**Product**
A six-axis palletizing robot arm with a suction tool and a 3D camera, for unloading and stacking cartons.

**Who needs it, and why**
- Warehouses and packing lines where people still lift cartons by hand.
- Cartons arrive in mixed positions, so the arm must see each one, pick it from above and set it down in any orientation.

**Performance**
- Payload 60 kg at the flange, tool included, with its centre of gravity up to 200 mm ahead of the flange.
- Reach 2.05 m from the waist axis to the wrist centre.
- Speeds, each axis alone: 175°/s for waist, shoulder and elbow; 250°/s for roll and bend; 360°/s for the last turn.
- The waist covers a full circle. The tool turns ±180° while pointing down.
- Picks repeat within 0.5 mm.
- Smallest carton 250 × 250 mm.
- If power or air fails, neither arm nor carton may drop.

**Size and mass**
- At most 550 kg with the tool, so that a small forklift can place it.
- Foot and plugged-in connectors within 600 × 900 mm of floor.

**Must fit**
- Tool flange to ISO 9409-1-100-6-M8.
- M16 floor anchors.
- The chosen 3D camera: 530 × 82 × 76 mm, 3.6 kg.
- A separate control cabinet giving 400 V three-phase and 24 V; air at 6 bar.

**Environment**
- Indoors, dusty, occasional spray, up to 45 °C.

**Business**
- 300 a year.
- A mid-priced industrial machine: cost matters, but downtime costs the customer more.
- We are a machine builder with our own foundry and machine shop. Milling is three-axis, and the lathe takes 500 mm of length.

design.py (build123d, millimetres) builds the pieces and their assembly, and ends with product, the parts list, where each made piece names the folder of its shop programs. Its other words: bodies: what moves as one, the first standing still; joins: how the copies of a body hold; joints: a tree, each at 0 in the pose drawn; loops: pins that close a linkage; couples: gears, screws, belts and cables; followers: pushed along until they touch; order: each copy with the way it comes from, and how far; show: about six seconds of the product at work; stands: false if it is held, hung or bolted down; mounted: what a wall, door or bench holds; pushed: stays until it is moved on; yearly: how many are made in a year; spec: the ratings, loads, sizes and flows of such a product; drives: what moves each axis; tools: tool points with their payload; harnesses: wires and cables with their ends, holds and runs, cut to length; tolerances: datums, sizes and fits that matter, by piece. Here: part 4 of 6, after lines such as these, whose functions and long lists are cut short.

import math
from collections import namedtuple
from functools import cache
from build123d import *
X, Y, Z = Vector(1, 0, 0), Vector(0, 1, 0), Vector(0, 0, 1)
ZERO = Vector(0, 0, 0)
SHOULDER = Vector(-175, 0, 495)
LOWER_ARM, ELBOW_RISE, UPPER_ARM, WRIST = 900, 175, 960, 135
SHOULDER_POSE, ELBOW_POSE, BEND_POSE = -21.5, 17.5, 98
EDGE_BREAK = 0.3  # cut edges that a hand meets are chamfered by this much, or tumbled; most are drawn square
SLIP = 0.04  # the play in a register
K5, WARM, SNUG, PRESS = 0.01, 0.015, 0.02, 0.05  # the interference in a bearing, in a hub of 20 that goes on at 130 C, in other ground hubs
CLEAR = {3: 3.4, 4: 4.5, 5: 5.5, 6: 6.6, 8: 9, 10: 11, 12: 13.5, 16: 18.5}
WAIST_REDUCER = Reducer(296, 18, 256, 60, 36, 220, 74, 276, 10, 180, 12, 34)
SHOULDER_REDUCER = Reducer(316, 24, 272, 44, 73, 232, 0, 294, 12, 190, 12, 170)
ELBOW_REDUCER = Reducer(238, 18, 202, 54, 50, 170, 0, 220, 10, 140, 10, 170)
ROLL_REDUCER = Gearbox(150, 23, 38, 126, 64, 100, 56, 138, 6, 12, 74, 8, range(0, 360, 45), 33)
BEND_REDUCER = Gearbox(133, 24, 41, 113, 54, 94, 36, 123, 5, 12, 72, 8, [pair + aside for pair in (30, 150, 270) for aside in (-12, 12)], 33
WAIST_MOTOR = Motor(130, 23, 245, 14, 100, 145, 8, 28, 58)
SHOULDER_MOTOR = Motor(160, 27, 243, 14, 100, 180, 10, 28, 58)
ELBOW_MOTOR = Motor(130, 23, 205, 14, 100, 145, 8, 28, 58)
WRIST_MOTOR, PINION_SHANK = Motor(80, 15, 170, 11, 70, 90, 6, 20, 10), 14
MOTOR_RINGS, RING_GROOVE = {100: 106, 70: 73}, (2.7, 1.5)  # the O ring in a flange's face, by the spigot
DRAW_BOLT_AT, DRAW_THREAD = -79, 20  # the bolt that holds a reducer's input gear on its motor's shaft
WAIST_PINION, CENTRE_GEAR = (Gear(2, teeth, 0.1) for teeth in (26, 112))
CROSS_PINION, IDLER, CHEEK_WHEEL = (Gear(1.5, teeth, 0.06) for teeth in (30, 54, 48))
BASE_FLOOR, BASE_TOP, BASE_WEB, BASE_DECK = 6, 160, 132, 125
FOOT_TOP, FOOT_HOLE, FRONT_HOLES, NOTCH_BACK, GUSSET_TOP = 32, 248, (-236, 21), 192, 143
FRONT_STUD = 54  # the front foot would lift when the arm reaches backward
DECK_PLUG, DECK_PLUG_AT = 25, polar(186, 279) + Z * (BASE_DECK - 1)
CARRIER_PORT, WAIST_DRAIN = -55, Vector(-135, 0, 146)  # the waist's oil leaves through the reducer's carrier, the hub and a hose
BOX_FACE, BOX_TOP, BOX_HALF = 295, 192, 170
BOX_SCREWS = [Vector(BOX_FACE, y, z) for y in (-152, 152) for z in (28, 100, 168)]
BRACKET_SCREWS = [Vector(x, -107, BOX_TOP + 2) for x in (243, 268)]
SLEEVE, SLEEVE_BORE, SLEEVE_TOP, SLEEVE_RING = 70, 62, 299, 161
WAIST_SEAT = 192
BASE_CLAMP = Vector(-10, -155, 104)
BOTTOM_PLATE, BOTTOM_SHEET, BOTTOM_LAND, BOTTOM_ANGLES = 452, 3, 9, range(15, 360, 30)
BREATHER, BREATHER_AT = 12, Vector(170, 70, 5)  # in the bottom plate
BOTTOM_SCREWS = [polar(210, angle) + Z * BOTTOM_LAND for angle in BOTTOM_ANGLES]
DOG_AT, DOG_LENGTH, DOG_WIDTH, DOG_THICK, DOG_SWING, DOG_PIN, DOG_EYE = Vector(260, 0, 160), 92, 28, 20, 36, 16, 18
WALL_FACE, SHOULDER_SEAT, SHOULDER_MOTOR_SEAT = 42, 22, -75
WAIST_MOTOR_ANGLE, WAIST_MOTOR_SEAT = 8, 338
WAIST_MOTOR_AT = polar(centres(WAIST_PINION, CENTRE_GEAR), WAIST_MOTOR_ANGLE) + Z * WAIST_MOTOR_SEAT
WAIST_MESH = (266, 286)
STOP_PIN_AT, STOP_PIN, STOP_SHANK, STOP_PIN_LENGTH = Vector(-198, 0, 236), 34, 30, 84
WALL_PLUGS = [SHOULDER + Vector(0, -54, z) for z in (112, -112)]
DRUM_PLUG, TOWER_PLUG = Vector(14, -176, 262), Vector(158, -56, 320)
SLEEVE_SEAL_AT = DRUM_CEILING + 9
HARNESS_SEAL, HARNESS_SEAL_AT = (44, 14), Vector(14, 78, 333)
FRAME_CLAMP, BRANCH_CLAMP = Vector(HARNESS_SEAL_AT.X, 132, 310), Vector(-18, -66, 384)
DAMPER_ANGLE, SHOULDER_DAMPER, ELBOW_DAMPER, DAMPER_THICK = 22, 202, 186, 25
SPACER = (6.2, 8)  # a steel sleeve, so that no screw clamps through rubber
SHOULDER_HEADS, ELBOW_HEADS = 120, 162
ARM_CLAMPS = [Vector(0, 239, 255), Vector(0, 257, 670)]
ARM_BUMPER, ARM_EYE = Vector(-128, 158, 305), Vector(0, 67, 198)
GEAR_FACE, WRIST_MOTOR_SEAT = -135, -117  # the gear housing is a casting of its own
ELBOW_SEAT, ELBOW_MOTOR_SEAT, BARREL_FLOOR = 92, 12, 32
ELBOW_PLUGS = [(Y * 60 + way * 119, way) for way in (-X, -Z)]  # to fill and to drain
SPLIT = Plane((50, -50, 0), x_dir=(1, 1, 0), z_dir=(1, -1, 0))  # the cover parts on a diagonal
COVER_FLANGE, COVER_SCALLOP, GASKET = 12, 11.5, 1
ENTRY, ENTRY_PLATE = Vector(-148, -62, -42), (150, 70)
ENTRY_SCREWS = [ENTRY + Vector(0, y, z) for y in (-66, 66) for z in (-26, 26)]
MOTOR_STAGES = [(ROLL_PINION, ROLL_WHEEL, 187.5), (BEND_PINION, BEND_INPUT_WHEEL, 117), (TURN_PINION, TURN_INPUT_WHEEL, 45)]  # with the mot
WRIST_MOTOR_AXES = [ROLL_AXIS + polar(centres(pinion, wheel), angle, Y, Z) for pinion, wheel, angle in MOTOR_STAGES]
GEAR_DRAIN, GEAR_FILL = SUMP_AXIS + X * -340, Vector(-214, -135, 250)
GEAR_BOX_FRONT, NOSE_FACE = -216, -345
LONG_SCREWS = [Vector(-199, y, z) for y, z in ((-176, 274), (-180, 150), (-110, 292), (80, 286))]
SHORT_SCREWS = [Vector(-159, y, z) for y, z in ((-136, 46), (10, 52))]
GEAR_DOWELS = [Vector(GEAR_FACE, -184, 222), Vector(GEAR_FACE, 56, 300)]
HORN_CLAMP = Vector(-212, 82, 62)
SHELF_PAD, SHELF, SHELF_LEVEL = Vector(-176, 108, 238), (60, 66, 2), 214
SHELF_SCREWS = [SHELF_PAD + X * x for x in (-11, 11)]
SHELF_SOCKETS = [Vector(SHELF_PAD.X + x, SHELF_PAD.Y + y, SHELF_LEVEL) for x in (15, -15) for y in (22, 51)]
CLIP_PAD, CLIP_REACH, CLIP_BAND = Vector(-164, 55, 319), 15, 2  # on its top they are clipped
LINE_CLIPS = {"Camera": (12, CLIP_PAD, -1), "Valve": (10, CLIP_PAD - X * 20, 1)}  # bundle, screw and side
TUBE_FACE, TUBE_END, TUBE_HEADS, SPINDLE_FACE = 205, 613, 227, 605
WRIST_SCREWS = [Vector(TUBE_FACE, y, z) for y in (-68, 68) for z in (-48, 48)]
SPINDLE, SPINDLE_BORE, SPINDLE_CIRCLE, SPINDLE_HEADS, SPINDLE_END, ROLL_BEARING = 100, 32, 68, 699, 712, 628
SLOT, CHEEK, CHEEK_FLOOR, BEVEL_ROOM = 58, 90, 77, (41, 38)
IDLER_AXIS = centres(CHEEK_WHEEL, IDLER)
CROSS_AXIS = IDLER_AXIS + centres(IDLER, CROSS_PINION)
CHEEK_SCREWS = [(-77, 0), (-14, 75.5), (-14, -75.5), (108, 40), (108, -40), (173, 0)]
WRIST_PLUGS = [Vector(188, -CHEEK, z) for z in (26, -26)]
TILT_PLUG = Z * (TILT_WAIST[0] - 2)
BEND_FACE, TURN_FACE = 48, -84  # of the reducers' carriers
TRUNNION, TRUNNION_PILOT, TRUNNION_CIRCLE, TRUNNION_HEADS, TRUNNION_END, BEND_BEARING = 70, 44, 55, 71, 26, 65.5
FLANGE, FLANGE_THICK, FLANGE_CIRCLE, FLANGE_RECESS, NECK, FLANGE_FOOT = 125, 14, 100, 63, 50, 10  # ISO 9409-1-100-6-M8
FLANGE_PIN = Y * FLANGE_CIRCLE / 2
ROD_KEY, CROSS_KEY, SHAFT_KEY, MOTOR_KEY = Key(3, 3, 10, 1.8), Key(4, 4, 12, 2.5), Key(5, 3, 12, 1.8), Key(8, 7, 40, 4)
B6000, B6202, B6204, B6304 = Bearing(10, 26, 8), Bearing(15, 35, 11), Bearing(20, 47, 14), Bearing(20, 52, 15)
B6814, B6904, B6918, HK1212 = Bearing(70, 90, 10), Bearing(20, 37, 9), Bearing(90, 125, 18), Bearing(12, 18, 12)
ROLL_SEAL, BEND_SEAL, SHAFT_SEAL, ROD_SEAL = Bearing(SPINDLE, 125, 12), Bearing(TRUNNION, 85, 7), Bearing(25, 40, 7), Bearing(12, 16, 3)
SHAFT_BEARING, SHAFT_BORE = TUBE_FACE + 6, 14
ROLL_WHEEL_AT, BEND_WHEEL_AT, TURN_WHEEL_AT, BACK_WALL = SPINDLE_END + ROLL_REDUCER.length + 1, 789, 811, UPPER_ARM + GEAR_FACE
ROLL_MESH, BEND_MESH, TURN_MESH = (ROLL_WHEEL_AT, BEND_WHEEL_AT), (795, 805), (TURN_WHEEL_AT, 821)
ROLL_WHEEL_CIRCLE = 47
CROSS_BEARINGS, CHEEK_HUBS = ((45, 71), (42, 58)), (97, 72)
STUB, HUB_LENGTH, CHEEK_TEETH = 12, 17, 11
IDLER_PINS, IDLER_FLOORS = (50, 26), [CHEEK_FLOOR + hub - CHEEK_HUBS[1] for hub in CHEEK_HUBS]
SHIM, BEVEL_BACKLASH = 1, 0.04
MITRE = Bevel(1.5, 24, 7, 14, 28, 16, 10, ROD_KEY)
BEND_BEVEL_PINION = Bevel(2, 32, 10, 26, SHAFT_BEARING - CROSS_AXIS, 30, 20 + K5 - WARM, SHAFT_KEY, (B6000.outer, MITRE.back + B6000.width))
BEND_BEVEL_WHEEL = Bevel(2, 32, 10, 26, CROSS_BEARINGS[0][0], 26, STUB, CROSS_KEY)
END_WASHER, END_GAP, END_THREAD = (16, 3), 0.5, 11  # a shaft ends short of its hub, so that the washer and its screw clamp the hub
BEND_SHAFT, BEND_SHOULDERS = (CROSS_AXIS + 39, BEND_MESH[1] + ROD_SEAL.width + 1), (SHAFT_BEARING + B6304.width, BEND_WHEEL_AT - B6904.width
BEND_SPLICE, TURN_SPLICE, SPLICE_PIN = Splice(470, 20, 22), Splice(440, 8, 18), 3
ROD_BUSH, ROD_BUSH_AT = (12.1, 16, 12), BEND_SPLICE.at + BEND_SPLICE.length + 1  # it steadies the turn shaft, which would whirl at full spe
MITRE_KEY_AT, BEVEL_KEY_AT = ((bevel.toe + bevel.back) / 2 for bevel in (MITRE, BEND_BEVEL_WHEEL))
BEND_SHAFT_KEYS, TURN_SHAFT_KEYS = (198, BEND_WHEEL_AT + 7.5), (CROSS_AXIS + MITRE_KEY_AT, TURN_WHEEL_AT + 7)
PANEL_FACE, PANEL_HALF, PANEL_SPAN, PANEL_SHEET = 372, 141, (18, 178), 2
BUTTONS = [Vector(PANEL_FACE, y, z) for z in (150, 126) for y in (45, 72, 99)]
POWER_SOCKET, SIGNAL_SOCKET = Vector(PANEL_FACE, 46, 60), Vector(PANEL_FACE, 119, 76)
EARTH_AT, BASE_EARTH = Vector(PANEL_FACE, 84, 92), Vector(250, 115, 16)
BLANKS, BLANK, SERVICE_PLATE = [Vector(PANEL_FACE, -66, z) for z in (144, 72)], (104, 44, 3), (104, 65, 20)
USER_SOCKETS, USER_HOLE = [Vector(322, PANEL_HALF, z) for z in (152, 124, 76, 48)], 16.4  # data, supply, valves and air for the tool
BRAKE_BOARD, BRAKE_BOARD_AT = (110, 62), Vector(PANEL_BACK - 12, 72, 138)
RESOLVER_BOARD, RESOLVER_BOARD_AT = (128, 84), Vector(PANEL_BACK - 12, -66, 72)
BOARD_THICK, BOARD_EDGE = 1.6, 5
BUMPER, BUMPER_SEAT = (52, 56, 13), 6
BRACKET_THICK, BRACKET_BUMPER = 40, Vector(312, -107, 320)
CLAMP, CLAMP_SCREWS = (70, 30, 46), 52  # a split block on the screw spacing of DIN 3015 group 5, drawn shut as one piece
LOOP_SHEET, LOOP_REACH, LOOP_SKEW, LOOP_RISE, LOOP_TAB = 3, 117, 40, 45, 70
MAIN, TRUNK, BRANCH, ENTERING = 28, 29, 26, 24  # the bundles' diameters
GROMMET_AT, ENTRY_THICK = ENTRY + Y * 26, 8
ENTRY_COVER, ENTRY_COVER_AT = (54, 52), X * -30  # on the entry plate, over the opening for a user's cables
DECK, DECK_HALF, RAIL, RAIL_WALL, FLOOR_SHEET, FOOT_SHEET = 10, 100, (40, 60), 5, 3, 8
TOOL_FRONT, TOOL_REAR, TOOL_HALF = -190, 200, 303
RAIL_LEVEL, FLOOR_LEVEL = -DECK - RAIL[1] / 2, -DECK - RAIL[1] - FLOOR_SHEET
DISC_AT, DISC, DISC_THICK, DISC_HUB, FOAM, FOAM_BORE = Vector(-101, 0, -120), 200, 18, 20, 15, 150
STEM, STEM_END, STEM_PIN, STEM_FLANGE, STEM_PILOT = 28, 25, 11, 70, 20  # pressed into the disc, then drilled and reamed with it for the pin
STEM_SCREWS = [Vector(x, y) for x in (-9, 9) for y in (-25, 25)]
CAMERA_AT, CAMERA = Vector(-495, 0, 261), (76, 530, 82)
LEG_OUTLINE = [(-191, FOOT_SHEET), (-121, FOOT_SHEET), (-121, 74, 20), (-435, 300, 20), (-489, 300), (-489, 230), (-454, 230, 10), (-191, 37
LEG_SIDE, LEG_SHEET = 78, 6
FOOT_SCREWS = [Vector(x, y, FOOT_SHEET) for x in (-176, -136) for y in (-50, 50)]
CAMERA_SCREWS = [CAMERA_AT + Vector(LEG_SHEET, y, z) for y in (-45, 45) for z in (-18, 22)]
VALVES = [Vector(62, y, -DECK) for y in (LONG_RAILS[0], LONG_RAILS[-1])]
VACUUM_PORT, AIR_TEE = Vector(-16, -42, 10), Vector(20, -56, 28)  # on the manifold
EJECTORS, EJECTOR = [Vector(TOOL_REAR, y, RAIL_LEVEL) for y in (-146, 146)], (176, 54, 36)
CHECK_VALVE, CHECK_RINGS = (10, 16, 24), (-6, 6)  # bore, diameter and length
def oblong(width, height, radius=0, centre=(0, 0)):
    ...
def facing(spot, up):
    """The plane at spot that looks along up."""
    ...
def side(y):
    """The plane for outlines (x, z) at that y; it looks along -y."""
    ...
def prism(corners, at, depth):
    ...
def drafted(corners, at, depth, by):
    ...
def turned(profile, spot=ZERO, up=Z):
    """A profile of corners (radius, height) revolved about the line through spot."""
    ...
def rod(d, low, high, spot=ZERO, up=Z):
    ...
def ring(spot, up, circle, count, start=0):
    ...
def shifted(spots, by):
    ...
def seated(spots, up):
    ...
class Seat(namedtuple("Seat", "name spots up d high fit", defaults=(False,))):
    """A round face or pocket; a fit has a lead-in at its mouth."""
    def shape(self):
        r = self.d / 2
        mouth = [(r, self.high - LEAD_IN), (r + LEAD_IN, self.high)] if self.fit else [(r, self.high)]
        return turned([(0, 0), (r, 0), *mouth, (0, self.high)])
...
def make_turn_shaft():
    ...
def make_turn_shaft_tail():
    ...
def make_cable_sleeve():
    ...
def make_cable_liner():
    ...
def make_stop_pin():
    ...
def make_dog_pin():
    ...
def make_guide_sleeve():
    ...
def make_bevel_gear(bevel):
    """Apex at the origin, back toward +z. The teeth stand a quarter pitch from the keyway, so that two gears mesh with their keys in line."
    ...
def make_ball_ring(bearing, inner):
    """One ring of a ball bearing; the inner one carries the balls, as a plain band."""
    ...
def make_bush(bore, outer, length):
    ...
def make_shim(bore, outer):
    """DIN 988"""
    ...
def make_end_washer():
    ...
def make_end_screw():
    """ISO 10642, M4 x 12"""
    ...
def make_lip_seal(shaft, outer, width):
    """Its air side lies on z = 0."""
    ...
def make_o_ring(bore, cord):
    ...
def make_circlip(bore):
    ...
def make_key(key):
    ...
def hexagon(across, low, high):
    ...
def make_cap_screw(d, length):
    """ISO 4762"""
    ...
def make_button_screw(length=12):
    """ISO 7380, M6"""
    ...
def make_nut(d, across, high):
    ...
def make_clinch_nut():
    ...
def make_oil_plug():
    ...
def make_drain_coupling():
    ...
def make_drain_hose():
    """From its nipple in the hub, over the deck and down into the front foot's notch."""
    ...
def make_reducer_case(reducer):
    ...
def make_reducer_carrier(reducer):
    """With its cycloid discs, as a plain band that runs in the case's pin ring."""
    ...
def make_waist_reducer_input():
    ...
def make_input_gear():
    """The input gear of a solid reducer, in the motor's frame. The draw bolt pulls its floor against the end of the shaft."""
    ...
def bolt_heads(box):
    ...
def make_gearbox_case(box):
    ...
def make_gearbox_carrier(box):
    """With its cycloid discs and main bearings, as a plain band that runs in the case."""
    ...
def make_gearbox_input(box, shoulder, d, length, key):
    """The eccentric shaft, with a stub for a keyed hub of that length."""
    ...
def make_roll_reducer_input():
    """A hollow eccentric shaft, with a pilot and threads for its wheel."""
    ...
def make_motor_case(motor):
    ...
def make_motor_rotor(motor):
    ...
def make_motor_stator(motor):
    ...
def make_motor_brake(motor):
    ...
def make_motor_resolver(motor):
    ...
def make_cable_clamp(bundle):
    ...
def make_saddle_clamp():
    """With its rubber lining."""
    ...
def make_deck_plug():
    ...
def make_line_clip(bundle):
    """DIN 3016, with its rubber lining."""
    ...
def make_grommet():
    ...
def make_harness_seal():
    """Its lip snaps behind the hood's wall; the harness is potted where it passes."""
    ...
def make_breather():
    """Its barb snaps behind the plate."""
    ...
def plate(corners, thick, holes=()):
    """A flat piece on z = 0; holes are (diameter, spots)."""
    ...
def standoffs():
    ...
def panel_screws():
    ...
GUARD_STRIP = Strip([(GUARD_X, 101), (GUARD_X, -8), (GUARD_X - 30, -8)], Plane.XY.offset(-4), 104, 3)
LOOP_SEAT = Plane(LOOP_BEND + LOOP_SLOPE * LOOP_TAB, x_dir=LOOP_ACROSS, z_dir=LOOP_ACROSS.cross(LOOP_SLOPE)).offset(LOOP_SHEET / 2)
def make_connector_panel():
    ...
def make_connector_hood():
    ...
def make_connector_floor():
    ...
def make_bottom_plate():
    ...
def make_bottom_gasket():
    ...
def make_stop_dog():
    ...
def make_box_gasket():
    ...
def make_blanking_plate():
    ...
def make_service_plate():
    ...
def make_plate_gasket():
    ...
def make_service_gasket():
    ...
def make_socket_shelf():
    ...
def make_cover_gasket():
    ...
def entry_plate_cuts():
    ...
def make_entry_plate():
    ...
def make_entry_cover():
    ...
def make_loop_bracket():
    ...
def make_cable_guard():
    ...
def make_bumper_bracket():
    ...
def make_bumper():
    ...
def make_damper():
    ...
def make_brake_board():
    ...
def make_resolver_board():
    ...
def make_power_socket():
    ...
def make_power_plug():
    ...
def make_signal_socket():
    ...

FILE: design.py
def make_user_socket():
    """M12 to IEC 61076-2, on a neck of M16 x 1.5"""
    with BuildPart() as socket:
        add([rod(16, -10, 0), hexagon(19, 0, 4), rod(14, 4, 14)])
    return socket.part


def make_air_socket():
    with BuildPart() as union:
        add([rod(16, -10, 0), hexagon(19, 0, 8), rod(13, 8, 14)])
        add(rod(5, -10, 14), mode=Mode.SUBTRACT)
    return union.part


def make_button_cap():
    with BuildPart() as cap:
        add(turned([(0, -4), (6, -4), (6, 0), (8.5, 0), (8, 5, 3), (0, 6)]))
    return cap.part


def make_battery():
    with BuildPart() as battery:
        add(prism(oblong(34, 18, 5, (0, 9)), side(27), 54))
    return battery.part


# ======== Tool

def rail(length, threads=(), open_ends=False):
    """Box tube along x."""
    with BuildPart() as tube:
        with BuildSketch(Plane.YZ):
            RectangleRounded(*RAIL, RAIL_WALL + 1)
            RectangleRounded(RAIL[0] - 2 * RAIL_WALL, RAIL[1] - 2 * RAIL_WALL, 1, mode=Mode.SUBTRACT)
        extrude(amount=length / 2, both=True)
        if open_ends:
            chamfer(tube.faces().filter_by(Axis.X).edges(), EDGE_BREAK)
        if threads:
            machine(threads)
    return tube.part


def block_screws():
    """Two screws on a diagonal, clear of the passage through a block's middle."""
    return [Vector(40, 10) * way for way in (-1, 1)]


def ejector_screws():
    return [at + Vector(0, spot.X, spot.Y) for at in (*EJECTORS, Vector(TOOL_REAR, 0, RAIL_LEVEL)) for spot in block_screws()]


RAIL_LENGTH, RAIL_MIDDLE = TOOL_REAR - TOOL_FRONT - 2 * RAIL[0], (TOOL_FRONT + TOOL_REAR) / 2
RAIL_SECTION = {"type": "box", "w": RAIL[0], "h": RAIL[1], "wall": RAIL_WALL, "r": RAIL_WALL + 1}
REAR_RAIL_THREADS = [Thread("ejector threads", [Vector(spot.Y, -RAIL[0] / 2, spot.Z - RAIL_LEVEL) for spot in ejector_screws()], -Y, 5, RAIL_WALL + 3)]
SIDE_RAIL_THREADS = [Thread("valve threads", [Vector(VALVES[0].X - RAIL_MIDDLE + x, 0, RAIL[1] / 2) for x in (-30, 30)], Z, 4, RAIL_WALL + 3),
                     *(Thread("sensor threads", [Vector(x, 0, 20) + way * RAIL[0] / 2 for x in (6, 30)], way, 5, RAIL_WALL + 3) for way in (Y, -Y))]
FRONT_RAIL_THREADS = [Thread("sensor threads", [Vector(way * x, RAIL[0] / 2, 20) for x in (184, 208) for way in (-1, 1)], Y, 5, RAIL_WALL + 3)]


def make_front_rail():
    return rail(2 * TOOL_HALF, FRONT_RAIL_THREADS, open_ends=True)


def make_rear_rail():
    return rail(2 * TOOL_HALF, REAR_RAIL_THREADS, open_ends=True)


def make_side_rail():
    return rail(RAIL_LENGTH, SIDE_RAIL_THREADS)


def make_inner_rail():
    return rail(RAIL_LENGTH)


def tool_deck_blank():
    return plate(oblong(TOOL_REAR - TOOL_FRONT - 12, 2 * DECK_HALF, 8, (RAIL_MIDDLE, 0)), DECK, [(46, [ZERO]), (CLEAR[8], ring(ZERO, Z, FLANGE_CIRCLE, 6) + shifted(STEM_SCREWS, DISC_AT))])

def tool_deck_cuts():
    return [Seat("centring bore", [Z * -0.5], Z, 50, DECK + 0.5, True), Hole("pin hole", [FLANGE_PIN + Z * DECK], Z, 8, DECK + 1, True),
            Thread("bracket threads", shifted(FOOT_SCREWS, Z * (DECK - FOOT_SHEET)), Z, 6, DECK + 2), Seat("stem bore", [Vector(DISC_AT.X, 0, -0.5)], Z, STEM_PILOT, DECK + 0.5, True)]


def make_tool_deck():
    with BuildPart() as deck:
        add(tool_deck_blank())
        machine(tool_deck_cuts())
    return deck.part


def make_tool_floor():
    return plate(oblong(TOOL_REAR - TOOL_FRONT, 2 * TOOL_HALF, 4, (RAIL_MIDDLE, 0)), FLOOR_SHEET, [(130, [ZERO]), (STEM_FLANGE + 2, [DISC_AT])])


def make_camera_leg():
    return plate(LEG_OUTLINE, LEG_SHEET)


def make_camera_foot():
    return plate(oblong(76, 2 * LEG_SIDE + 20, 4, (-156, 0)), FOOT_SHEET, [(CLEAR[6], FOOT_SCREWS)])


def make_camera_plate():
    return plate(oblong(2 * LEG_SIDE + 20, 82, 4, (0, 4)), LEG_SHEET, [(CLEAR[6], [Vector(spot.Y, spot.Z - CAMERA_AT.Z) for spot in CAMERA_SCREWS])])


def make_suction_foam():
    with BuildPart() as foam:
        with BuildSketch():
            Circle(DISC / 2)
            Circle(FOAM_BORE / 2, mode=Mode.SUBTRACT)
        extrude(amount=FOAM)
    return foam.part


CAMERA_SOCKETS = [Vector(-CAMERA[0] / 2, y, CAMERA[2] / 2 + 10) for y in (-27, 27)]


def make_camera():
    """Its back lies on x = 0; two lenses and the projector look forward."""
    deep, long, high = CAMERA
    with BuildPart() as camera:
        add(prism(oblong(deep - 2, high - 2, 9, (1 - deep / 2, 0)), side(long / 2 - 2), long - 4))
        add([prism(oblong(deep, high, 10, (-deep / 2, 0)), side(y), 12) for y in (long / 2, 12 - long / 2)])
        add([drafted(oblong(wide, tall, 6), facing(Vector(1 - deep, y, 0), X), 5, 2) for y, wide, tall in ((-200, 84, 60), (0, 54, 44), (200, 84, 60))], mode=Mode.SUBTRACT)
        add([rod(16, -12, 0, spot) for spot in CAMERA_SOCKETS])
        add([rod(6, -LEG_SHEET - 14, 0, spot - CAMERA_AT, X) for spot in CAMERA_SCREWS], mode=Mode.SUBTRACT)
    return camera.part


def make_valve():
    """Outlet toward -y, inlet toward +y, a coil at each end."""
    with BuildPart() as valve:
        add(prism(oblong(76, 28, 2), Plane.XY, 34))
        add([prism(oblong(44, 26, 4, (x, 0)), Plane.XY.offset(3), 29) for x in (-59, 59)])
        add([rod(18, 0, 32, Z * 20, -Y), rod(14, 0, 28, Z * 20, Y)])
        add([rod(CLEAR[4], 0, 34, X * x) for x in (-30, 30)], mode=Mode.SUBTRACT)
    return valve.part


def make_ejector():
    """Its vacuum port faces the manifold at -x, its exhaust +x; air comes in at either side."""
    half = EJECTOR[0] / 2
    with BuildPart() as ejector:
        add(plate(oblong(*EJECTOR[:2], 2), EJECTOR[2], [(CLEAR[5], block_screws())]))
        add(rod(18, -42, 42, Vector(-70, 0, 20), Y))
        add([rod(16, half - 10, half, Z * 20, X), rod(CHECK_VALVE[1], half - CHECK_VALVE[2] / 2 - 0.15, half, Z * 20, -X), rod(CHECK_VALVE[0], -half, half, Z * 20, X)], mode=Mode.SUBTRACT)
    return ejector.part


def make_check_valve():
    """The air passes toward +z; its poppet is drawn shut, on its seat."""
    bore, outer, half = (size / 2 for size in CHECK_VALVE)
    with BuildPart() as valve:
        add(turned(chamfered([(bore, -half), (outer - 0.05, -half), (outer - 0.05, half), (bore, half)])))
        add([turned(oblong(3, 2.7, 0, (outer, z))) for z in CHECK_RINGS], mode=Mode.SUBTRACT)
        add(turned([(bore, -3), (bore, 0), (bore - 1, 0), (bore - 1, 1.5), (1, 2.5), (1, 9), (0, 9), (0, -1), (bore - 1.5, -1), (bore - 1.5, -3)]))
    return valve.part


def make_vacuum_manifold():
    half = EJECTORS[1].Y - EJECTOR[0] / 2
    with BuildPart() as manifold:
        add(plate(oblong(2 * half, 46, 2), EJECTOR[2], [(CLEAR[5], block_screws())]))
        add(prism(oblong(30, 50, 3, (16, 0)), Plane.XY.offset(EJECTOR[2]), 14))
        add([rod(18, 0, 30, VACUUM_PORT, Y), rod(16, 0, 62, Vector(16, -6, 0)), rod(14, -16, 40, AIR_TEE, Y), rod(13, -16, 16, AIR_TEE, X)])
        add([rod(CHECK_VALVE[1], half - CHECK_VALVE[2] / 2 - 0.15, half, Z * 20, way) for way in (X, -X)], mode=Mode.SUBTRACT)
        add([rod(CHECK_VALVE[0], -half, half, Z * 20, X), rod(8, 0, 46, VACUUM_PORT, Y), rod(9, 5, 20, X * VACUUM_PORT.X)], mode=Mode.SUBTRACT)
    return manifold.part


def make_silencer():
    with BuildPart() as silencer:
        add(turned([(0, -10), (8, -10), (8, 0), (14, 0), *((r, z + dz) for z in range(12, 80, 14) for r, dz in ((14, 0), (12, 0), (12, 6), (14, 6))), (14, 92, 4), (0, 92)]))
    return silencer.part


def make_elbow_fitting():
    with BuildPart() as fitting:
        add([rod(12, -10, 0), hexagon(19, 0, 8), prism(oblong(22, 22, 4), Plane.XY.offset(8), 26), rod(19, 0, 34, Z * 22, X)])
        add([rod(8, -10, 24), rod(7, 0, 34, Z * 22, X)], mode=Mode.SUBTRACT)
    return fitting.part


# ======== Where the links stand

LOWER = Pos(SHOULDER) * Rot(0, -SHOULDER_POSE, 0)
ELBOW = LOWER * Pos(0, 0, LOWER_ARM) * Rot(0, -ELBOW_POSE, 0)
FORK = ELBOW * Pos(-UPPER_ARM, 0, ELBOW_RISE)
TILT = FORK * Rot(0, 90 - BEND_POSE, 0)
TOOL = TILT * Pos(0, 0, -WRIST)
FLOOR = Pos(0, 0, 0)


def on(link, spot=ZERO, up=Z, turn=0):
    """The place at a spot of a link, with its z along up."""
    return link * facing(spot, up).location * Rot(0, 0, turn)


def point(place, *spot):
    return [round(v, 3) for v in (place * Pos(*spot)).position]


def way(place, direction):
    return [round(v, 6) for v in (place * Pos(direction)).position - place.position]


def meshed(driver, follower, direction, turn=0):
    """How far the follower is turned when it stands in that direction from the driver, which is turned by turn."""
    return direction + 180 + 180 / follower.teeth + (direction - turn) * driver.teeth / follower.teeth


TUBE = on(FORK, ZERO, X)
CHEEKS = [on(FORK, ZERO, Y), on(FORK, ZERO, -Y)]
TRUNNION_PLACE = on(TILT, ZERO, -Y)
IDLERS = [cheek * Pos(IDLER_AXIS, 0, 0) for cheek in CHEEKS]
CROSSES = [cheek * Pos(CROSS_AXIS, 0, 0) for cheek in CHEEKS]
PINIONS = [on(ELBOW, axis - X * UPPER_ARM, X, meshed(gear, pinion, angle)) for axis, (pinion, gear, angle) in zip(WRIST_MOTOR_AXES, MOTOR_STAGES)]
ROLL_BOX, BEND_BOX, BEND_CARRIER, TURN_BOX = on(TUBE, Z * SPINDLE_END), on(FORK, Y * BEND_FACE, Y), on(TILT, Y * BEND_FACE, Y), on(TILT, Z * TURN_FACE)
CROSS_KEYS = [(CROSSES[0], BEVEL_KEY_AT), *((place, CHEEK_HUBS[k] + HUB_LENGTH / 2) for place, k in ((CROSSES[0], 0), (CROSSES[1], 1), (CHEEKS[1], 1), (CHEEKS[0], 0)))]
MITRE_TURN = BEND_POSE - 90
MITRES = [CHEEKS[1], on(TILT, ZERO, -Z, MITRE_TURN), CROSSES[1], on(TUBE, Z * CROSS_AXIS)]
SHAFT_ENDS = [*(on(place, Z * MITRE.toe, -Z) for place in MITRES), on(CROSSES[0], Z * BEND_BEVEL_WHEEL.toe, -Z),
              *(on(place, Z * (hub + HUB_LENGTH)) for pair in (CROSSES, CHEEKS) for place, hub in zip(pair, CHEEK_HUBS)), on(TUBE, Z * (BACK_WALL + B6000.width))]
USER_PLACES = [(on(FLOOR, low, Y), on(ELBOW, high)) for low, high in zip(USER_SOCKETS, SHELF_SOCKETS)]
WAIST_TURN = Rot(0, 0, meshed(CENTRE_GEAR, WAIST_PINION, WAIST_MOTOR_ANGLE))
REDUCERS = [on(FLOOR, Z * WAIST_SEAT, -Z), on(FLOOR, SHOULDER + Y * SHOULDER_SEAT, Y), on(ELBOW, Y * ELBOW_SEAT, Y)]
CARRIERS = [REDUCERS[0], on(LOWER, Y * SHOULDER_SEAT, Y), on(LOWER, Vector(0, ELBOW_SEAT, LOWER_ARM), Y)]
MOTORS = [on(FLOOR, WAIST_MOTOR_AT, Z, -90), on(FLOOR, SHOULDER + Y * SHOULDER_MOTOR_SEAT, -Y), on(ELBOW, Y * ELBOW_MOTOR_SEAT, -Y, 90),
          *(on(ELBOW, axis + X * WRIST_MOTOR_SEAT, X) for axis in WRIST_MOTOR_AXES)]
CLAMPS = [on(FLOOR, FRAME_CLAMP + Z * LOOP_SHEET), *(on(LOWER, spot, Y) for spot in ARM_CLAMPS), on(ELBOW, HORN_CLAMP, -X, 90), on(FLOOR, BRANCH_CLAMP, -Y), on(FLOOR, BASE_CLAMP, -Z, 90), LOOP_SEAT.location]
ENTRY_PLACE = on(ELBOW, ENTRY, -X)
OIL_PLUGS = [*seated([WALL_PLUGS[0], TOWER_PLUG], -Y), *(on(ELBOW, spot, up) for spot, up in ((GEAR_DRAIN, -X), (GEAR_FILL, -X), *ELBOW_PLUGS)),
             *(on(FORK, spot, -Y) for spot in WRIST_PLUGS), on(TILT, TILT_PLUG)]
BUMPERS = [on(FLOOR, BRACKET_BUMPER, -X), on(LOWER, ARM_BUMPER, -X)]
VALVE_PLACES = [on(TOOL, spot, Z, turn) for spot, turn in zip(VALVES, (0, 180))]
EJECTOR_PLACES = [on(TOOL, spot, X, turn) for spot, turn in zip(EJECTORS, (180, 0))]
MANIFOLD = on(TOOL, Vector(TOOL_REAR, 0, RAIL_LEVEL), X)
CHECK_PLACES = [on(place, Vector(-EJECTOR[0] / 2, 0, 20), X) for place in EJECTOR_PLACES]

if __name__ == "__main__":
    bottom_screw = make_button_screw()
    guide_sleeve = make_guide_sleeve()
    floor_stud = make_bush(0, 16, 110)
    front_stud = make_bush(0, 16, FRONT_STUD)
    washer = make_bush(17, 30, 3)
    nut = make_nut(16, 24, 14.8)
    bracket_screw = make_cap_screw(8, 25)
    bumper = make_bumper()
    bumper_sleeve = make_bush(*SPACER, BUMPER_SEAT)
    bumper_screw = make_cap_screw(6, 16)
    box_screw = make_cap_screw(6, 12)
    clinch_nut = make_clinch_nut()
    panel_screw = make_cap_screw(4, 10)
    service_screw = make_cap_screw(4, 30)
    data_socket = make_user_socket()
    supply_socket = make_user_socket()
    valve_socket = make_user_socket()
    air_socket = make_air_socket()
    user_nut = make_nut(16, 19, 3)
    shelf_screw = make_cap_screw(6, 12)
    clip_screw = make_cap_screw(5, 10)
    draw_bolt = make_cap_screw(8, 35)
    button_cap = make_button_cap()
    standoff = make_nut(3, 5.5, 12)
    standoff_screw = make_cap_screw(3, 6)
    board_screw = make_cap_screw(3, 6)
    waist_case_screw = make_cap_screw(10, 35)
    waist_carrier_screw = make_cap_screw(12, 45)
    shoulder_case_screw = make_cap_screw(12, 45)
    shoulder_carrier_screw = make_cap_screw(12, 45)
    elbow_case_screw = make_cap_screw(10, 35)
    elbow_carrier_screw = make_cap_screw(10, 40)
    centre_gear_screw = make_cap_screw(8, 25)
    waist_motor_screw = make_cap_screw(8, 30)
    shoulder_motor_screw = make_cap_screw(10, 30)
    elbow_motor_screw = make_cap_screw(8, 30)
    wrist_motor_case = make_motor_case(WRIST_MOTOR)
    wrist_motor_stator = make_motor_stator(WRIST_MOTOR)
    wrist_motor_rotor = make_motor_rotor(WRIST_MOTOR)
    wrist_motor_brake = make_motor_brake(WRIST_MOTOR)
    wrist_motor_resolver = make_motor_resolver(WRIST_MOTOR)
    wrist_motor_screw = make_cap_screw(6, 25)
    motor_o_ring = make_o_ring(MOTOR_RINGS[WAIST_MOTOR.spigot], 2)
    wrist_motor_o_ring = make_o_ring(MOTOR_RINGS[WRIST_MOTOR.spigot], 2)
    oil_plug = make_oil_plug()
    drain_coupling = make_drain_coupling()
    damper = make_damper()
    damper_sleeve = make_bush(*SPACER, DAMPER_THICK)
    damper_screw = make_cap_screw(6, 35)
    cable_clamp = make_cable_clamp(TRUNK)
    clamp_screw = make_cap_screw(6, 55)
    guard_screw = make_cap_screw(6, 60)
    loop_screw = make_button_screw(14)
    clamp_nut = make_nut(6, 10, 5.2)
    cover_screw = make_cap_screw(6, 25)
    entry_screw = make_cap_screw(6, 20)
    entry_cover_screw = make_cap_screw(4, 10)
    long_housing_screw = make_cap_screw(10, 80)
    short_housing_screw = make_cap_screw(10, 40)
    housing_dowel = make_bush(0, 8, 24)
    spindle_screw = make_cap_screw(8, 110)
    roll_case_screw = make_cap_screw(6, 30)
    roll_carrier_screw = make_cap_screw(8, 70)
    roll_wheel_screw = make_cap_screw(4, 20)
    bend_case_screw = make_cap_screw(5, 25)
    bend_carrier_screw = make_cap_screw(8, 60)
    turn_case_screw = make_cap_screw(6, 25)
    turn_carrier_screw = make_cap_screw(6, 55)
    shaft_key = make_key(SHAFT_KEY)
    shaft_seal = make_lip_seal(*SHAFT_SEAL)
    rod_key = make_key(ROD_KEY)
    rod_bearing_outer_ring = make_ball_ring(B6000, False)
    rod_bearing_inner_ring = make_ball_ring(B6000, True)
    wrist_dowel = make_bush(0, 8, 24)
    wrist_screw = make_cap_screw(10, 40)
    cross_pinion = make_cross_pinion()
    end_washer = make_end_washer()
    end_screw = make_end_screw()
    rod_shim = make_shim(10, 16)
    cheek_wheel = make_cheek_wheel()
    cross_key = make_key(CROSS_KEY)
    cross_bearing_outer_ring = make_ball_ring(B6204, False)
    cross_bearing_inner_ring = make_ball_ring(B6204, True)
    mitre_bearing_outer_ring = make_ball_ring(B6202, False)
    mitre_bearing_inner_ring = make_ball_ring(B6202, True)
    circlip = make_circlip(B6204.outer)
    needle_bearing = make_bush(HK1212.bore + SLIP, HK1212.outer + SNUG, HK1212.width)
    idler = make_idler()
    wrist_cover_screw = make_cap_screw(5, 16)
    deep_cover_screw = make_cap_screw(5, 40)
    trunnion_screw = make_cap_screw(5, 25)
    mitre_gear = make_bevel_gear(MITRE)
    stem_screw = make_cap_screw(8, 20)
    check_valve = make_check_valve()
    check_o_ring = make_o_ring(13, 2)
    tool_screw = make_cap_screw(8, 20)
    side_rail = make_side_rail()
    inner_rail = make_inner_rail()
    camera_leg = make_camera_leg()
    foot_screw = make_cap_screw(6, 16)
    camera_screw = make_cap_screw(6, 16)
    valve_piece = make_valve()
    valve_screw = make_cap_screw(4, 40)
    ejector = make_ejector()
    ejector_screw = make_cap_screw(5, 45)
    silencer = make_silencer()
    assembly = Compound(children=[
        FLOOR * make_base(),  # Base-1
        Pos(0, 0, BOTTOM_LAND - GASKET) * make_bottom_gasket(),  # Bottom gasket-1
        Pos(0, 0, BOTTOM_LAND - GASKET - BOTTOM_SHEET) * make_bottom_plate(),  # Bottom plate-1
        *[on(FLOOR, spot - Z * (GASKET + BOTTOM_SHEET), -Z) * bottom_screw for spot in BOTTOM_SCREWS],  # Bottom screw
        Pos(BREATHER_AT) * make_breather(),  # Breather-1
        Pos(DOG_AT) * make_stop_dog(),  # Stop dog-1
        Pos(DOG_AT) * make_dog_pin(),  # Dog pin-1
        Pos(WAIST_DRAIN) * make_drain_hose(),  # Drain hose-1
        Pos(DECK_PLUG_AT) * make_deck_plug(),  # Deck plug-1
        Pos(CARRIER_PORT, 0, WAIST_SEAT - WAIST_REDUCER.face - 0.75) * make_o_ring(12, 2),  # Drain O ring-1
        FLOOR * make_cable_sleeve(),  # Cable sleeve-1
        Pos(0, 0, SLEEVE_RING) * make_o_ring(71, 2),  # Sleeve O ring-1
        *[Pos(spot) * guide_sleeve for spot in foot_holes(0)[:2]],  # Guide sleeve
        *[Pos(spot) * floor_stud for spot in foot_holes(0)[:2]],  # Floor stud
        *[Pos(spot) * front_stud for spot in foot_holes(0)[2:]],  # Front stud
        *[Pos(spot) * washer for spot in foot_holes(FOOT_TOP)],  # Washer
        *[Pos(spot) * nut for spot in foot_holes(FOOT_TOP + 3)],  # Nut
        side(BRACKET_BUMPER.Y + BRACKET_THICK / 2).location * make_bumper_bracket(),  # Bumper bracket-1
        *[Pos(spot + Z * 14) * bracket_screw for spot in BRACKET_SCREWS],  # Bracket screw
        *[place * bumper for place in BUMPERS],  # Bumper
        *[place * bumper_sleeve for place in BUMPERS],  # Bumper sleeve
        *[place * Pos(0, 0, BUMPER_SEAT) * bumper_screw for place in BUMPERS],  # Bumper screw
        on(FLOOR, X * BOX_FACE, X) * make_box_gasket(),  # Box gasket-1
        FLOOR * make_connector_panel(),  # Connector panel-1
        FLOOR * make_connector_hood(),  # Connector hood-1
        Pos((PANEL_FACE + BOX_FACE + GASKET) / 2, 0, PANEL_SPAN[0] - PANEL_SHEET) * make_connector_floor(),  # Connector floor-1
        *[on(FLOOR, spot + X * (GASKET + PANEL_SHEET), X) * box_screw for spot in BOX_SCREWS],  # Box screw
        on(FLOOR, BLANKS[0], X) * make_plate_gasket(),  # Plate gasket-1
        on(FLOOR, BLANKS[0] + X * GASKET, X) * make_blanking_plate(),  # Blanking plate-1
        on(FLOOR, BLANKS[1], X) * make_service_gasket(),  # Service gasket-1
        on(FLOOR, BLANKS[1] + X * (GASKET + SERVICE_PLATE[2] / 2), X) * make_service_plate(),  # Service plate-1
        *[on(FLOOR, spot + X * (GASKET + SERVICE_PLATE[2]), X) * service_screw for spot in panel_screws()[4:8]],  # Service screw
        *[place * data_socket for place in USER_PLACES[0]],  # Data socket
        *[place * supply_socket for place in USER_PLACES[1]],  # Supply socket
        *[place * valve_socket for place in USER_PLACES[2]],  # Valve socket
        *[place * air_socket for place in USER_PLACES[3]],  # Air socket
        *[on(pair[k], Z * -sheet, -Z) * user_nut for k, sheet in enumerate((PANEL_SHEET, SHELF[2])) for pair in USER_PLACES],  # User nut
        on(FLOOR, POWER_SOCKET, X) * make_power_socket(),  # Power socket-1
        on(FLOOR, POWER_SOCKET, X) * make_power_plug(),  # Power plug-1
        *[on(FLOOR, spot - X * PANEL_SHEET, -X) * clinch_nut for spot in panel_screws()],  # Clinch nut
        *[on(FLOOR, spot + X * 3, X) * panel_screw for spot in shifted(panel_screws()[:4], X * GASKET) + panel_screws()[8:]],  # Panel screw
        on(FLOOR, SIGNAL_SOCKET, X) * make_signal_socket(),  # Signal socket-1
        on(FLOOR, SIGNAL_SOCKET - X * PANEL_SHEET, -X) * make_nut(20, 24, 4),  # Socket nut-1
        *[on(FLOOR, spot, X) * button_cap for spot in BUTTONS],  # Button cap
        on(FLOOR, EARTH_AT, X) * make_cap_screw(4, 10),  # Earth screw-1
        on(FLOOR, EARTH_AT - X * (PANEL_SHEET + 0.8), -X) * make_nut(4, 7, 3.2),  # Earth nut-1
        on(FLOOR, BASE_EARTH - Z * 10, -Z) * make_cap_screw(5, 20),  # Base earth screw-1
        Pos(BASE_EARTH + Z * 0.8) * make_nut(5, 8, 4.7),  # Base earth nut-1
        *[on(FLOOR, spot, -X) * standoff for spot in standoffs()],  # Standoff
        *[on(FLOOR, spot + X * PANEL_SHEET, X) * standoff_screw for spot in standoffs()],  # Standoff screw
        on(FLOOR, BRAKE_BOARD_AT, -X) * make_brake_board(),  # Brake board-1
        on(FLOOR, RESOLVER_BOARD_AT, -X) * make_resolver_board(),  # Resolver board-1
        *[on(FLOOR, spot - X * (12 + BOARD_THICK), -X) * board_screw for spot in standoffs()],  # Board screw
        Pos(318, -100, PANEL_SPAN[0]) * make_battery(),  # Battery-1
        FLOOR * make_turning_frame(),  # Turning frame-1
        Pos(STOP_PIN_AT) * make_stop_pin(),  # Stop pin-1
        REDUCERS[0] * make_reducer_case(WAIST_REDUCER),  # Waist reducer case-1
        CARRIERS[0] * make_reducer_carrier(WAIST_REDUCER),  # Waist reducer carrier-1
        REDUCERS[0] * make_waist_reducer_input(),  # Waist reducer input-1
        REDUCERS[0] * Pos(0, 0, -6) * make_o_ring(WAIST_REDUCER.spigot - 5, 3),  # Waist O ring-1
        *[REDUCERS[0] * Pos(spot) * waist_case_screw for spot in case_ring(WAIST_REDUCER, Z * WAIST_REDUCER.thick, Z)],  # Waist case screw
        *[CARRIERS[0] * Pos(spot) * waist_carrier_screw for spot in carrier_ring(WAIST_REDUCER, Z * (WAIST_SEAT - BASE_WEB), Z)],  # Waist carrier screw
        REDUCERS[1] * make_reducer_case(SHOULDER_REDUCER),  # Shoulder reducer case-1
        CARRIERS[1] * make_reducer_carrier(SHOULDER_REDUCER),  # Shoulder reducer carrier-1
        MOTORS[1] * make_input_gear(),  # Shoulder reducer input-1
        REDUCERS[1] * Pos(0, 0, -6) * make_o_ring(SHOULDER_REDUCER.spigot - 5, 3),  # Shoulder O ring-1
        *[REDUCERS[1] * Pos(spot) * shoulder_case_screw for spot in case_ring(SHOULDER_REDUCER, Z * SHOULDER_REDUCER.thick, Z)],  # Shoulder case screw
        *[CARRIERS[1] * Pos(spot) * shoulder_carrier_screw for spot in carrier_ring(SHOULDER_REDUCER, Z * (SHOULDER_HEADS - SHOULDER_SEAT), Z)],  # Shoulder carrier screw
        REDUCERS[2] * make_reducer_case(ELBOW_REDUCER),  # Elbow reducer case-1
        CARRIERS[2] * make_reducer_carrier(ELBOW_REDUCER),  # Elbow reducer carrier-1
        MOTORS[2] * make_input_gear(),  # Elbow reducer input-1
        REDUCERS[2] * Pos(0, 0, -6) * make_o_ring(ELBOW_REDUCER.spigot - 5, 3),  # Elbow O ring-1
        *[REDUCERS[2] * Pos(spot) * elbow_case_screw for spot in case_ring(ELBOW_REDUCER, Z * ELBOW_REDUCER.thick, Z)],  # Elbow case screw
        *[CARRIERS[2] * Pos(spot) * elbow_carrier_screw for spot in carrier_ring(ELBOW_REDUCER, Z * (ELBOW_HEADS - ELBOW_SEAT), Z)],  # Elbow carrier screw
        FLOOR * make_centre_gear(),  # Centre gear-1
        *[Pos(spot) * centre_gear_screw for spot in ring(Z * (WAIST_MESH[0] + 9), Z, 106, 6)],  # Centre gear screw
        on(FLOOR, Z * SLEEVE_SEAL_AT, -Z) * make_lip_seal(70, 90, 10),  # Sleeve seal-1
        FLOOR * make_cable_liner(),  # Cable liner-1
        on(FLOOR, HARNESS_SEAL_AT, Y) * make_harness_seal(),  # Harness grommet-1
        *[on(place, Z * DRAW_BOLT_AT, -Z) * draw_bolt for place in MOTORS[1:3]],  # Draw bolt
        Pos(WAIST_MOTOR_AT - Z * WAIST_MOTOR_SEAT) * WAIST_TURN * make_waist_pinion(),  # Waist pinion-1
        MOTORS[0] * make_motor_case(WAIST_MOTOR),  # Waist motor case-1
        MOTORS[0] * make_motor_stator(WAIST_MOTOR),  # Waist motor stator-1
        Pos(WAIST_MOTOR_AT) * WAIST_TURN * make_motor_rotor(WAIST_MOTOR),  # Waist motor rotor-1
        MOTORS[0] * make_motor_brake(WAIST_MOTOR),  # Waist motor brake-1
        MOTORS[0] * make_motor_resolver(WAIST_MOTOR),  # Waist motor resolver-1
        *[MOTORS[0] * Pos(spot) * waist_motor_screw for spot in motor_ring(WAIST_MOTOR, Z * WAIST_MOTOR.flange, Z)],  # Waist motor screw
        MOTORS[1] * make_motor_case(SHOULDER_MOTOR),  # Shoulder motor case-1
        MOTORS[1] * make_motor_stator(SHOULDER_MOTOR),  # Shoulder motor stator-1
        MOTORS[1] * make_motor_rotor(SHOULDER_MOTOR),  # Shoulder motor rotor-1
        MOTORS[1] * make_motor_brake(SHOULDER_MOTOR),  # Shoulder motor brake-1
        MOTORS[1] * make_motor_resolver(SHOULDER_MOTOR),  # Shoulder motor resolver-1
        *[MOTORS[1] * Pos(spot) * shoulder_motor_screw for spot in motor_ring(SHOULDER_MOTOR, Z * SHOULDER_MOTOR.flange, Z)],  # Shoulder motor screw
        MOTORS[2] * make_motor_case(ELBOW_MOTOR),  # Elbow motor case-1
        MOTORS[2] * make_motor_stator(ELBOW_MOTOR),  # Elbow motor stator-1
        MOTORS[2] * make_motor_rotor(ELBOW_MOTOR),  # Elbow motor rotor-1
        MOTORS[2] * make_motor_brake(ELBOW_MOTOR),  # Elbow motor brake-1
        MOTORS[2] * make_motor_resolver(ELBOW_MOTOR),  # Elbow motor resolver-1
        *[MOTORS[2] * Pos(spot) * elbow_motor_screw for spot in motor_ring(ELBOW_MOTOR, Z * ELBOW_MOTOR.flange, Z)],  # Elbow motor screw
        *[place * wrist_motor_case for place in MOTORS[3:]],  # Wrist motor case
        *[place * wrist_motor_stator for place in MOTORS[3:]],  # Wrist motor stator
        *[place * wrist_motor_rotor for place in MOTORS[3:]],  # Wrist motor rotor
        *[place * wrist_motor_brake for place in MOTORS[3:]],  # Wrist motor brake
        *[place * wrist_motor_resolver for place in MOTORS[3:]],  # Wrist motor resolver
        *[place * Pos(spot) * wrist_motor_screw for place in MOTORS[3:] for spot in motor_ring(WRIST_MOTOR, Z * WRIST_MOTOR.flange, Z)],  # Wrist motor screw
        *[place * Pos(0, 0, RING_GROOVE[1] / 2) * motor_o_ring for place in MOTORS[:3]],  # Motor O ring
        *[place * Pos(0, 0, RING_GROOVE[1] / 2) * wrist_motor_o_ring for place in MOTORS[3:]],  # Wrist motor O ring
        *[place * oil_plug for place in OIL_PLUGS],  # Oil plug
        *[place * drain_coupling for place in seated([WALL_PLUGS[1], DRUM_PLUG], -Y)],  # Drain coupling
        LOWER * make_lower_arm(),  # Lower arm-1
        *[LOWER * place.location * damper for place in damper_places()],  # Damper
        *[on(LOWER, spot, -Y) * damper_sleeve for spot in damper_screws()],  # Damper sleeve
        *[on(LOWER, spot - Y * DAMPER_THICK, -Y) * damper_screw for spot in damper_screws()],  # Damper screw
        CLAMPS[0] * make_saddle_clamp(),  # Saddle clamp-1
        CLAMPS[5] * make_cable_clamp(MAIN),  # Main clamp-1
        *[place * cable_clamp for place in CLAMPS[1:4] + CLAMPS[6:]],  # Cable clamp
        CLAMPS[4] * make_cable_clamp(BRANCH),  # Branch clamp-1
        *[CLAMPS[k] * Pos(spot) * clamp_screw for k in (6, 1, 2, 4, 5) for spot in clamp_screws(Z * CLAMP[2])],  # Clamp screw
        *[on(CLAMPS[6], spot, -Z) * clamp_nut for spot in clamp_screws(Z * -LOOP_SHEET)],  # Clamp nut
        make_loop_bracket(),  # Loop bracket-1
        *[CLAMPS[0] * Pos(spot) * loop_screw for spot in clamp_screws(Z * CLIP_BAND)],  # Loop screw
        ELBOW * make_cable_guard(),  # Cable guard-1
        *[CLAMPS[3] * Pos(spot) * guard_screw for spot in clamp_screws(Z * (CLAMP[2] + GUARD_STRIP.thick))],  # Guard screw
        ELBOW * make_elbow_housing(),  # Elbow housing-1

        ELBOW * SPLIT.location * make_cover_gasket(),  # Cover gasket-1
        ELBOW * make_elbow_cover(),  # Elbow cover-1
        *[on(ELBOW, spot, SPLIT.z_dir) * cover_screw for spot in cover_screws(GASKET + COVER_FLANGE)],  # Cover screw
        ENTRY_PLACE * make_entry_plate(),  # Entry plate-1
        on(ENTRY_PLACE, ENTRY_COVER_AT + Z * ENTRY_THICK) * make_entry_cover(),  # Entry cover-1
        *[on(ENTRY_PLACE, spot + Z * 3) * entry_cover_screw for spot in entry_plate_cuts()[0].spots],  # Entry cover screw
        *[on(ELBOW, spot - X * ENTRY_THICK, -X) * entry_screw for spot in ENTRY_SCREWS],  # Entry screw
        on(ELBOW, GROMMET_AT, -X) * make_grommet(),  # Grommet-1
        ELBOW * make_gear_housing(),  # Gear housing-1
        ELBOW * make_socket_shelf(),  # Socket shelf-1
        *[on(ELBOW, spot + Y * SHELF[2], Y) * shelf_screw for spot in SHELF_SCREWS],  # Shelf screw
        on(ELBOW, LINE_CLIPS["Camera"][1]) * make_line_clip(LINE_CLIPS["Camera"][0]),  # Camera clip-1
        on(ELBOW, LINE_CLIPS["Valve"][1], Z, 180) * make_line_clip(LINE_CLIPS["Valve"][0]),  # Valve clip-1
        *[ELBOW * Pos(spot + Z * CLIP_BAND) * clip_screw for _, spot, _ in LINE_CLIPS.values()],  # Clip screw
        *[on(ELBOW, spot, -X) * long_housing_screw for spot in LONG_SCREWS],  # Long housing screw
        *[on(ELBOW, spot, -X) * short_housing_screw for spot in SHORT_SCREWS],  # Short housing screw
        *[on(ELBOW, spot - X * 10, X) * housing_dowel for spot in GEAR_DOWELS],  # Housing dowel
        PINIONS[0] * make_roll_pinion(),  # Roll pinion-1
        PINIONS[1] * make_long_pinion(),  # Long pinion-1
        PINIONS[2] * make_short_pinion(),  # Short pinion-1
        ROLL_BOX * make_gearbox_case(ROLL_REDUCER),  # Roll reducer case-1
        ROLL_BOX * make_gearbox_carrier(ROLL_REDUCER),  # Roll reducer carrier-1
        ROLL_BOX * make_roll_reducer_input(),  # Roll reducer input-1
        *[ROLL_BOX * Pos(spot) * roll_case_screw for spot in gearbox_ring(ROLL_REDUCER, Z * ROLL_REDUCER.far, Z)],  # Roll case screw
        *[ROLL_BOX * Pos(spot) * roll_carrier_screw for spot in bolt_heads(ROLL_REDUCER)],  # Roll carrier screw
        TUBE * make_roll_wheel(),  # Roll wheel-1
        *[TUBE * Pos(spot) * roll_wheel_screw for spot in ring(Z * BEND_WHEEL_AT, Z, ROLL_WHEEL_CIRCLE, 6)],  # Roll wheel screw
        FORK * make_arm_tube(),  # Arm tube-1
        TUBE * make_spindle(),  # Spindle-1
        *[TUBE * Pos(spot) * spindle_screw for spot in spindle_ring(SPINDLE_HEADS)],  # Spindle screw
        TUBE * Pos(0, 0, ROLL_BEARING) * make_ball_ring(B6918, False),  # Roll bearing outer ring-1
        TUBE * Pos(0, 0, ROLL_BEARING) * make_ball_ring(B6918, True),  # Roll bearing inner ring-1
        TUBE * Pos(0, 0, UPPER_ARM + NOSE_FACE) * make_lip_seal(*ROLL_SEAL),  # Roll seal-1
        TUBE * make_bend_shaft(),  # Bend shaft-1
        TUBE * make_bend_shaft_tail(),  # Bend shaft tail-1
        TUBE * make_turn_shaft(),  # Turn shaft-1
        TUBE * make_turn_shaft_tail(),  # Turn shaft tail-1
        on(TUBE, splice_pin_hole(10).spots[0], -X) * make_bush(0, SPLICE_PIN, 10),  # Splice pin-1
        TUBE * make_bend_input_wheel(),  # Bend input wheel-1
        TUBE * make_turn_input_wheel(),  # Turn input wheel-1
        *[TUBE * keyed(SHAFT_KEY, B6304.bore, z) * shaft_key for z in BEND_SHAFT_KEYS],  # Shaft key
        *[place * keyed(ROD_KEY, B6000.bore, z) * rod_key for place, z in (*((TUBE, z) for z in TURN_SHAFT_KEYS), *((MITRES[k], MITRE_KEY_AT) for k in (2, 0, 1)))],  # Rod key
        *[place * shaft_seal for place in (on(TUBE, Z * (BEND_SHOULDERS[0] + 8), -Z), on(TUBE, Z * (SPINDLE_END - 5)))],  # Shaft seal
        TUBE * Pos(0, 0, BEND_MESH[1]) * make_lip_seal(*ROD_SEAL),  # Rod seal-1
        TUBE * Pos(0, 0, SHAFT_BEARING) * make_ball_ring(B6304, False),  # Shaft front bearing outer ring-1
        TUBE * Pos(0, 0, SHAFT_BEARING) * make_ball_ring(B6304, True),  # Shaft front bearing inner ring-1
        on(TUBE, Z * SHAFT_BEARING, -Z) * make_circlip(B6304.outer),  # Shaft circlip-1
        TUBE * Pos(0, 0, BEND_SHOULDERS[1]) * make_ball_ring(B6904, False),  # Shaft rear bearing outer ring-1
        TUBE * Pos(0, 0, BEND_SHOULDERS[1]) * make_ball_ring(B6904, True),  # Shaft rear bearing inner ring-1
        *[TUBE * Pos(0, 0, z) * rod_bearing_outer_ring for z in (BACK_WALL, CROSS_AXIS + MITRE.back)],  # Rod bearing outer ring
        *[TUBE * Pos(0, 0, z) * rod_bearing_inner_ring for z in (BACK_WALL, CROSS_AXIS + MITRE.back)],  # Rod bearing inner ring
        TUBE * Pos(0, 0, ROD_BUSH_AT) * make_bush(*ROD_BUSH),  # Rod bush-1
        MITRES[3] * make_bevel_gear(BEND_BEVEL_PINION),  # Bend bevel pinion-1
        CROSSES[0] * make_bevel_gear(BEND_BEVEL_WHEEL),  # Bend bevel wheel-1
        *[place * end_washer for place in SHAFT_ENDS],  # End washer
        *[place * Pos(0, 0, END_WASHER[1]) * end_screw for place in SHAFT_ENDS],  # End screw
        *[place * Pos(0, 0, z - SHIM) * rod_shim for place, z in (*((mitre, MITRE.back) for mitre in MITRES), (TUBE, BACK_WALL))],  # Rod shim
        MITRES[3] * Pos(0, 0, BEND_BEVEL_PINION.back - SHIM) * make_shim(20, 28),  # Pinion shim-1
        CROSSES[0] * Pos(0, 0, BEND_BEVEL_WHEEL.back - SHIM) * make_shim(12, 18),  # Wheel shim-1
        *[place * mitre_gear for place in MITRES],  # Mitre gear
        FORK * make_wrist_fork(),  # Wrist fork-1
        *[on(FORK, spot - X * 10, X) * wrist_dowel for spot in wrist_dowels()],  # Wrist dowel
        *[on(FORK, spot + X * (TUBE_HEADS - TUBE_FACE), X) * wrist_screw for spot in WRIST_SCREWS],  # Wrist screw
        CROSSES[0] * make_bend_cross_shaft(),  # Bend cross shaft-1
        CROSSES[1] * make_turn_cross_shaft(),  # Turn cross shaft-1
        CHEEKS[1] * make_mitre_shaft(),  # Mitre shaft-1
        *[place * Pos(0, 0, z) * cross_pinion for place, z in zip(CROSSES, CHEEK_HUBS)],  # Cross pinion
        *[place * Pos(0, 0, z) * cheek_wheel for place, z in zip(CHEEKS, CHEEK_HUBS)],  # Cheek wheel
        *[place * keyed(CROSS_KEY, STUB, z) * cross_key for place, z in CROSS_KEYS],  # Cross key
        *[place * Pos(0, 0, z) * cross_bearing_outer_ring for place, pair in zip(CROSSES, CROSS_BEARINGS) for z in pair],  # Cross bearing outer ring
        *[place * Pos(0, 0, z) * cross_bearing_inner_ring for place, pair in zip(CROSSES, CROSS_BEARINGS) for z in pair],  # Cross bearing inner ring
        *[place * Pos(0, 0, outer + B6204.width) * circlip for place, (_, outer) in zip(CROSSES, CROSS_BEARINGS)],  # Circlip
        IDLERS[0] * Pos(0, 0, idler_pin_foot(0)) * make_bush(0, HK1212.bore, IDLER_PINS[0]),  # Long idler pin-1
        IDLERS[1] * Pos(0, 0, idler_pin_foot(1)) * make_bush(0, HK1212.bore, IDLER_PINS[1]),  # Idler pin-1
        IDLERS[0] * Pos(0, 0, CHEEK) * make_bush(HK1212.bore + 0.2, 20, IDLER_FLOORS[0] - CHEEK),  # Idler spacer-1
        *[place * Pos(0, 0, z + 0.5) * needle_bearing for place, z in zip(IDLERS, IDLER_FLOORS)],  # Needle bearing
        *[on(place, Z * z, Z, meshed(CHEEK_WHEEL, IDLER, 0)) * idler for place, z in zip(IDLERS, IDLER_FLOORS)],  # Idler
        BEND_BOX * make_gearbox_case(BEND_REDUCER),  # Bend reducer case-1
        BEND_CARRIER * make_gearbox_carrier(BEND_REDUCER),  # Bend reducer carrier-1
        BEND_BOX * make_gearbox_input(BEND_REDUCER, CHEEK_HUBS[0] - BEND_FACE, STUB, HUB_LENGTH, CROSS_KEY),  # Bend reducer input-1
        *[BEND_BOX * Pos(spot) * bend_case_screw for spot in gearbox_ring(BEND_REDUCER, Z * BEND_REDUCER.far, Z)],  # Bend case screw
        *[BEND_CARRIER * Pos(spot) * bend_carrier_screw for spot in bolt_heads(BEND_REDUCER)],  # Bend carrier screw
        CHEEKS[1] * Pos(0, 0, BEND_BEARING) * make_ball_ring(B6814, False),  # Bend bearing outer ring-1
        CHEEKS[1] * Pos(0, 0, BEND_BEARING) * make_ball_ring(B6814, True),  # Bend bearing inner ring-1
        CHEEKS[1] * Pos(0, 0, SLOT) * make_lip_seal(*BEND_SEAL),  # Bend seal-1
        CHEEKS[0] * Pos(0, 0, CHEEK) * make_deep_cover(),  # Deep cover-1
        CHEEKS[1] * Pos(0, 0, CHEEK) * make_wrist_cover(),  # Wrist cover-1
        *[place * Pos(x, y, CHEEK + 6) * wrist_cover_screw for place, spots in zip(CHEEKS, (CHEEK_SCREWS[:3], CHEEK_SCREWS)) for x, y in spots],  # Wrist cover screw
        *[CHEEKS[0] * Pos(spot + Z * CHEEK) * deep_cover_screw for spot in deep_cover_screws()[3:]],  # Deep cover screw
        TILT * make_tilt_housing(),  # Tilt housing-1
        TRUNNION_PLACE * make_trunnion(),  # Trunnion-1
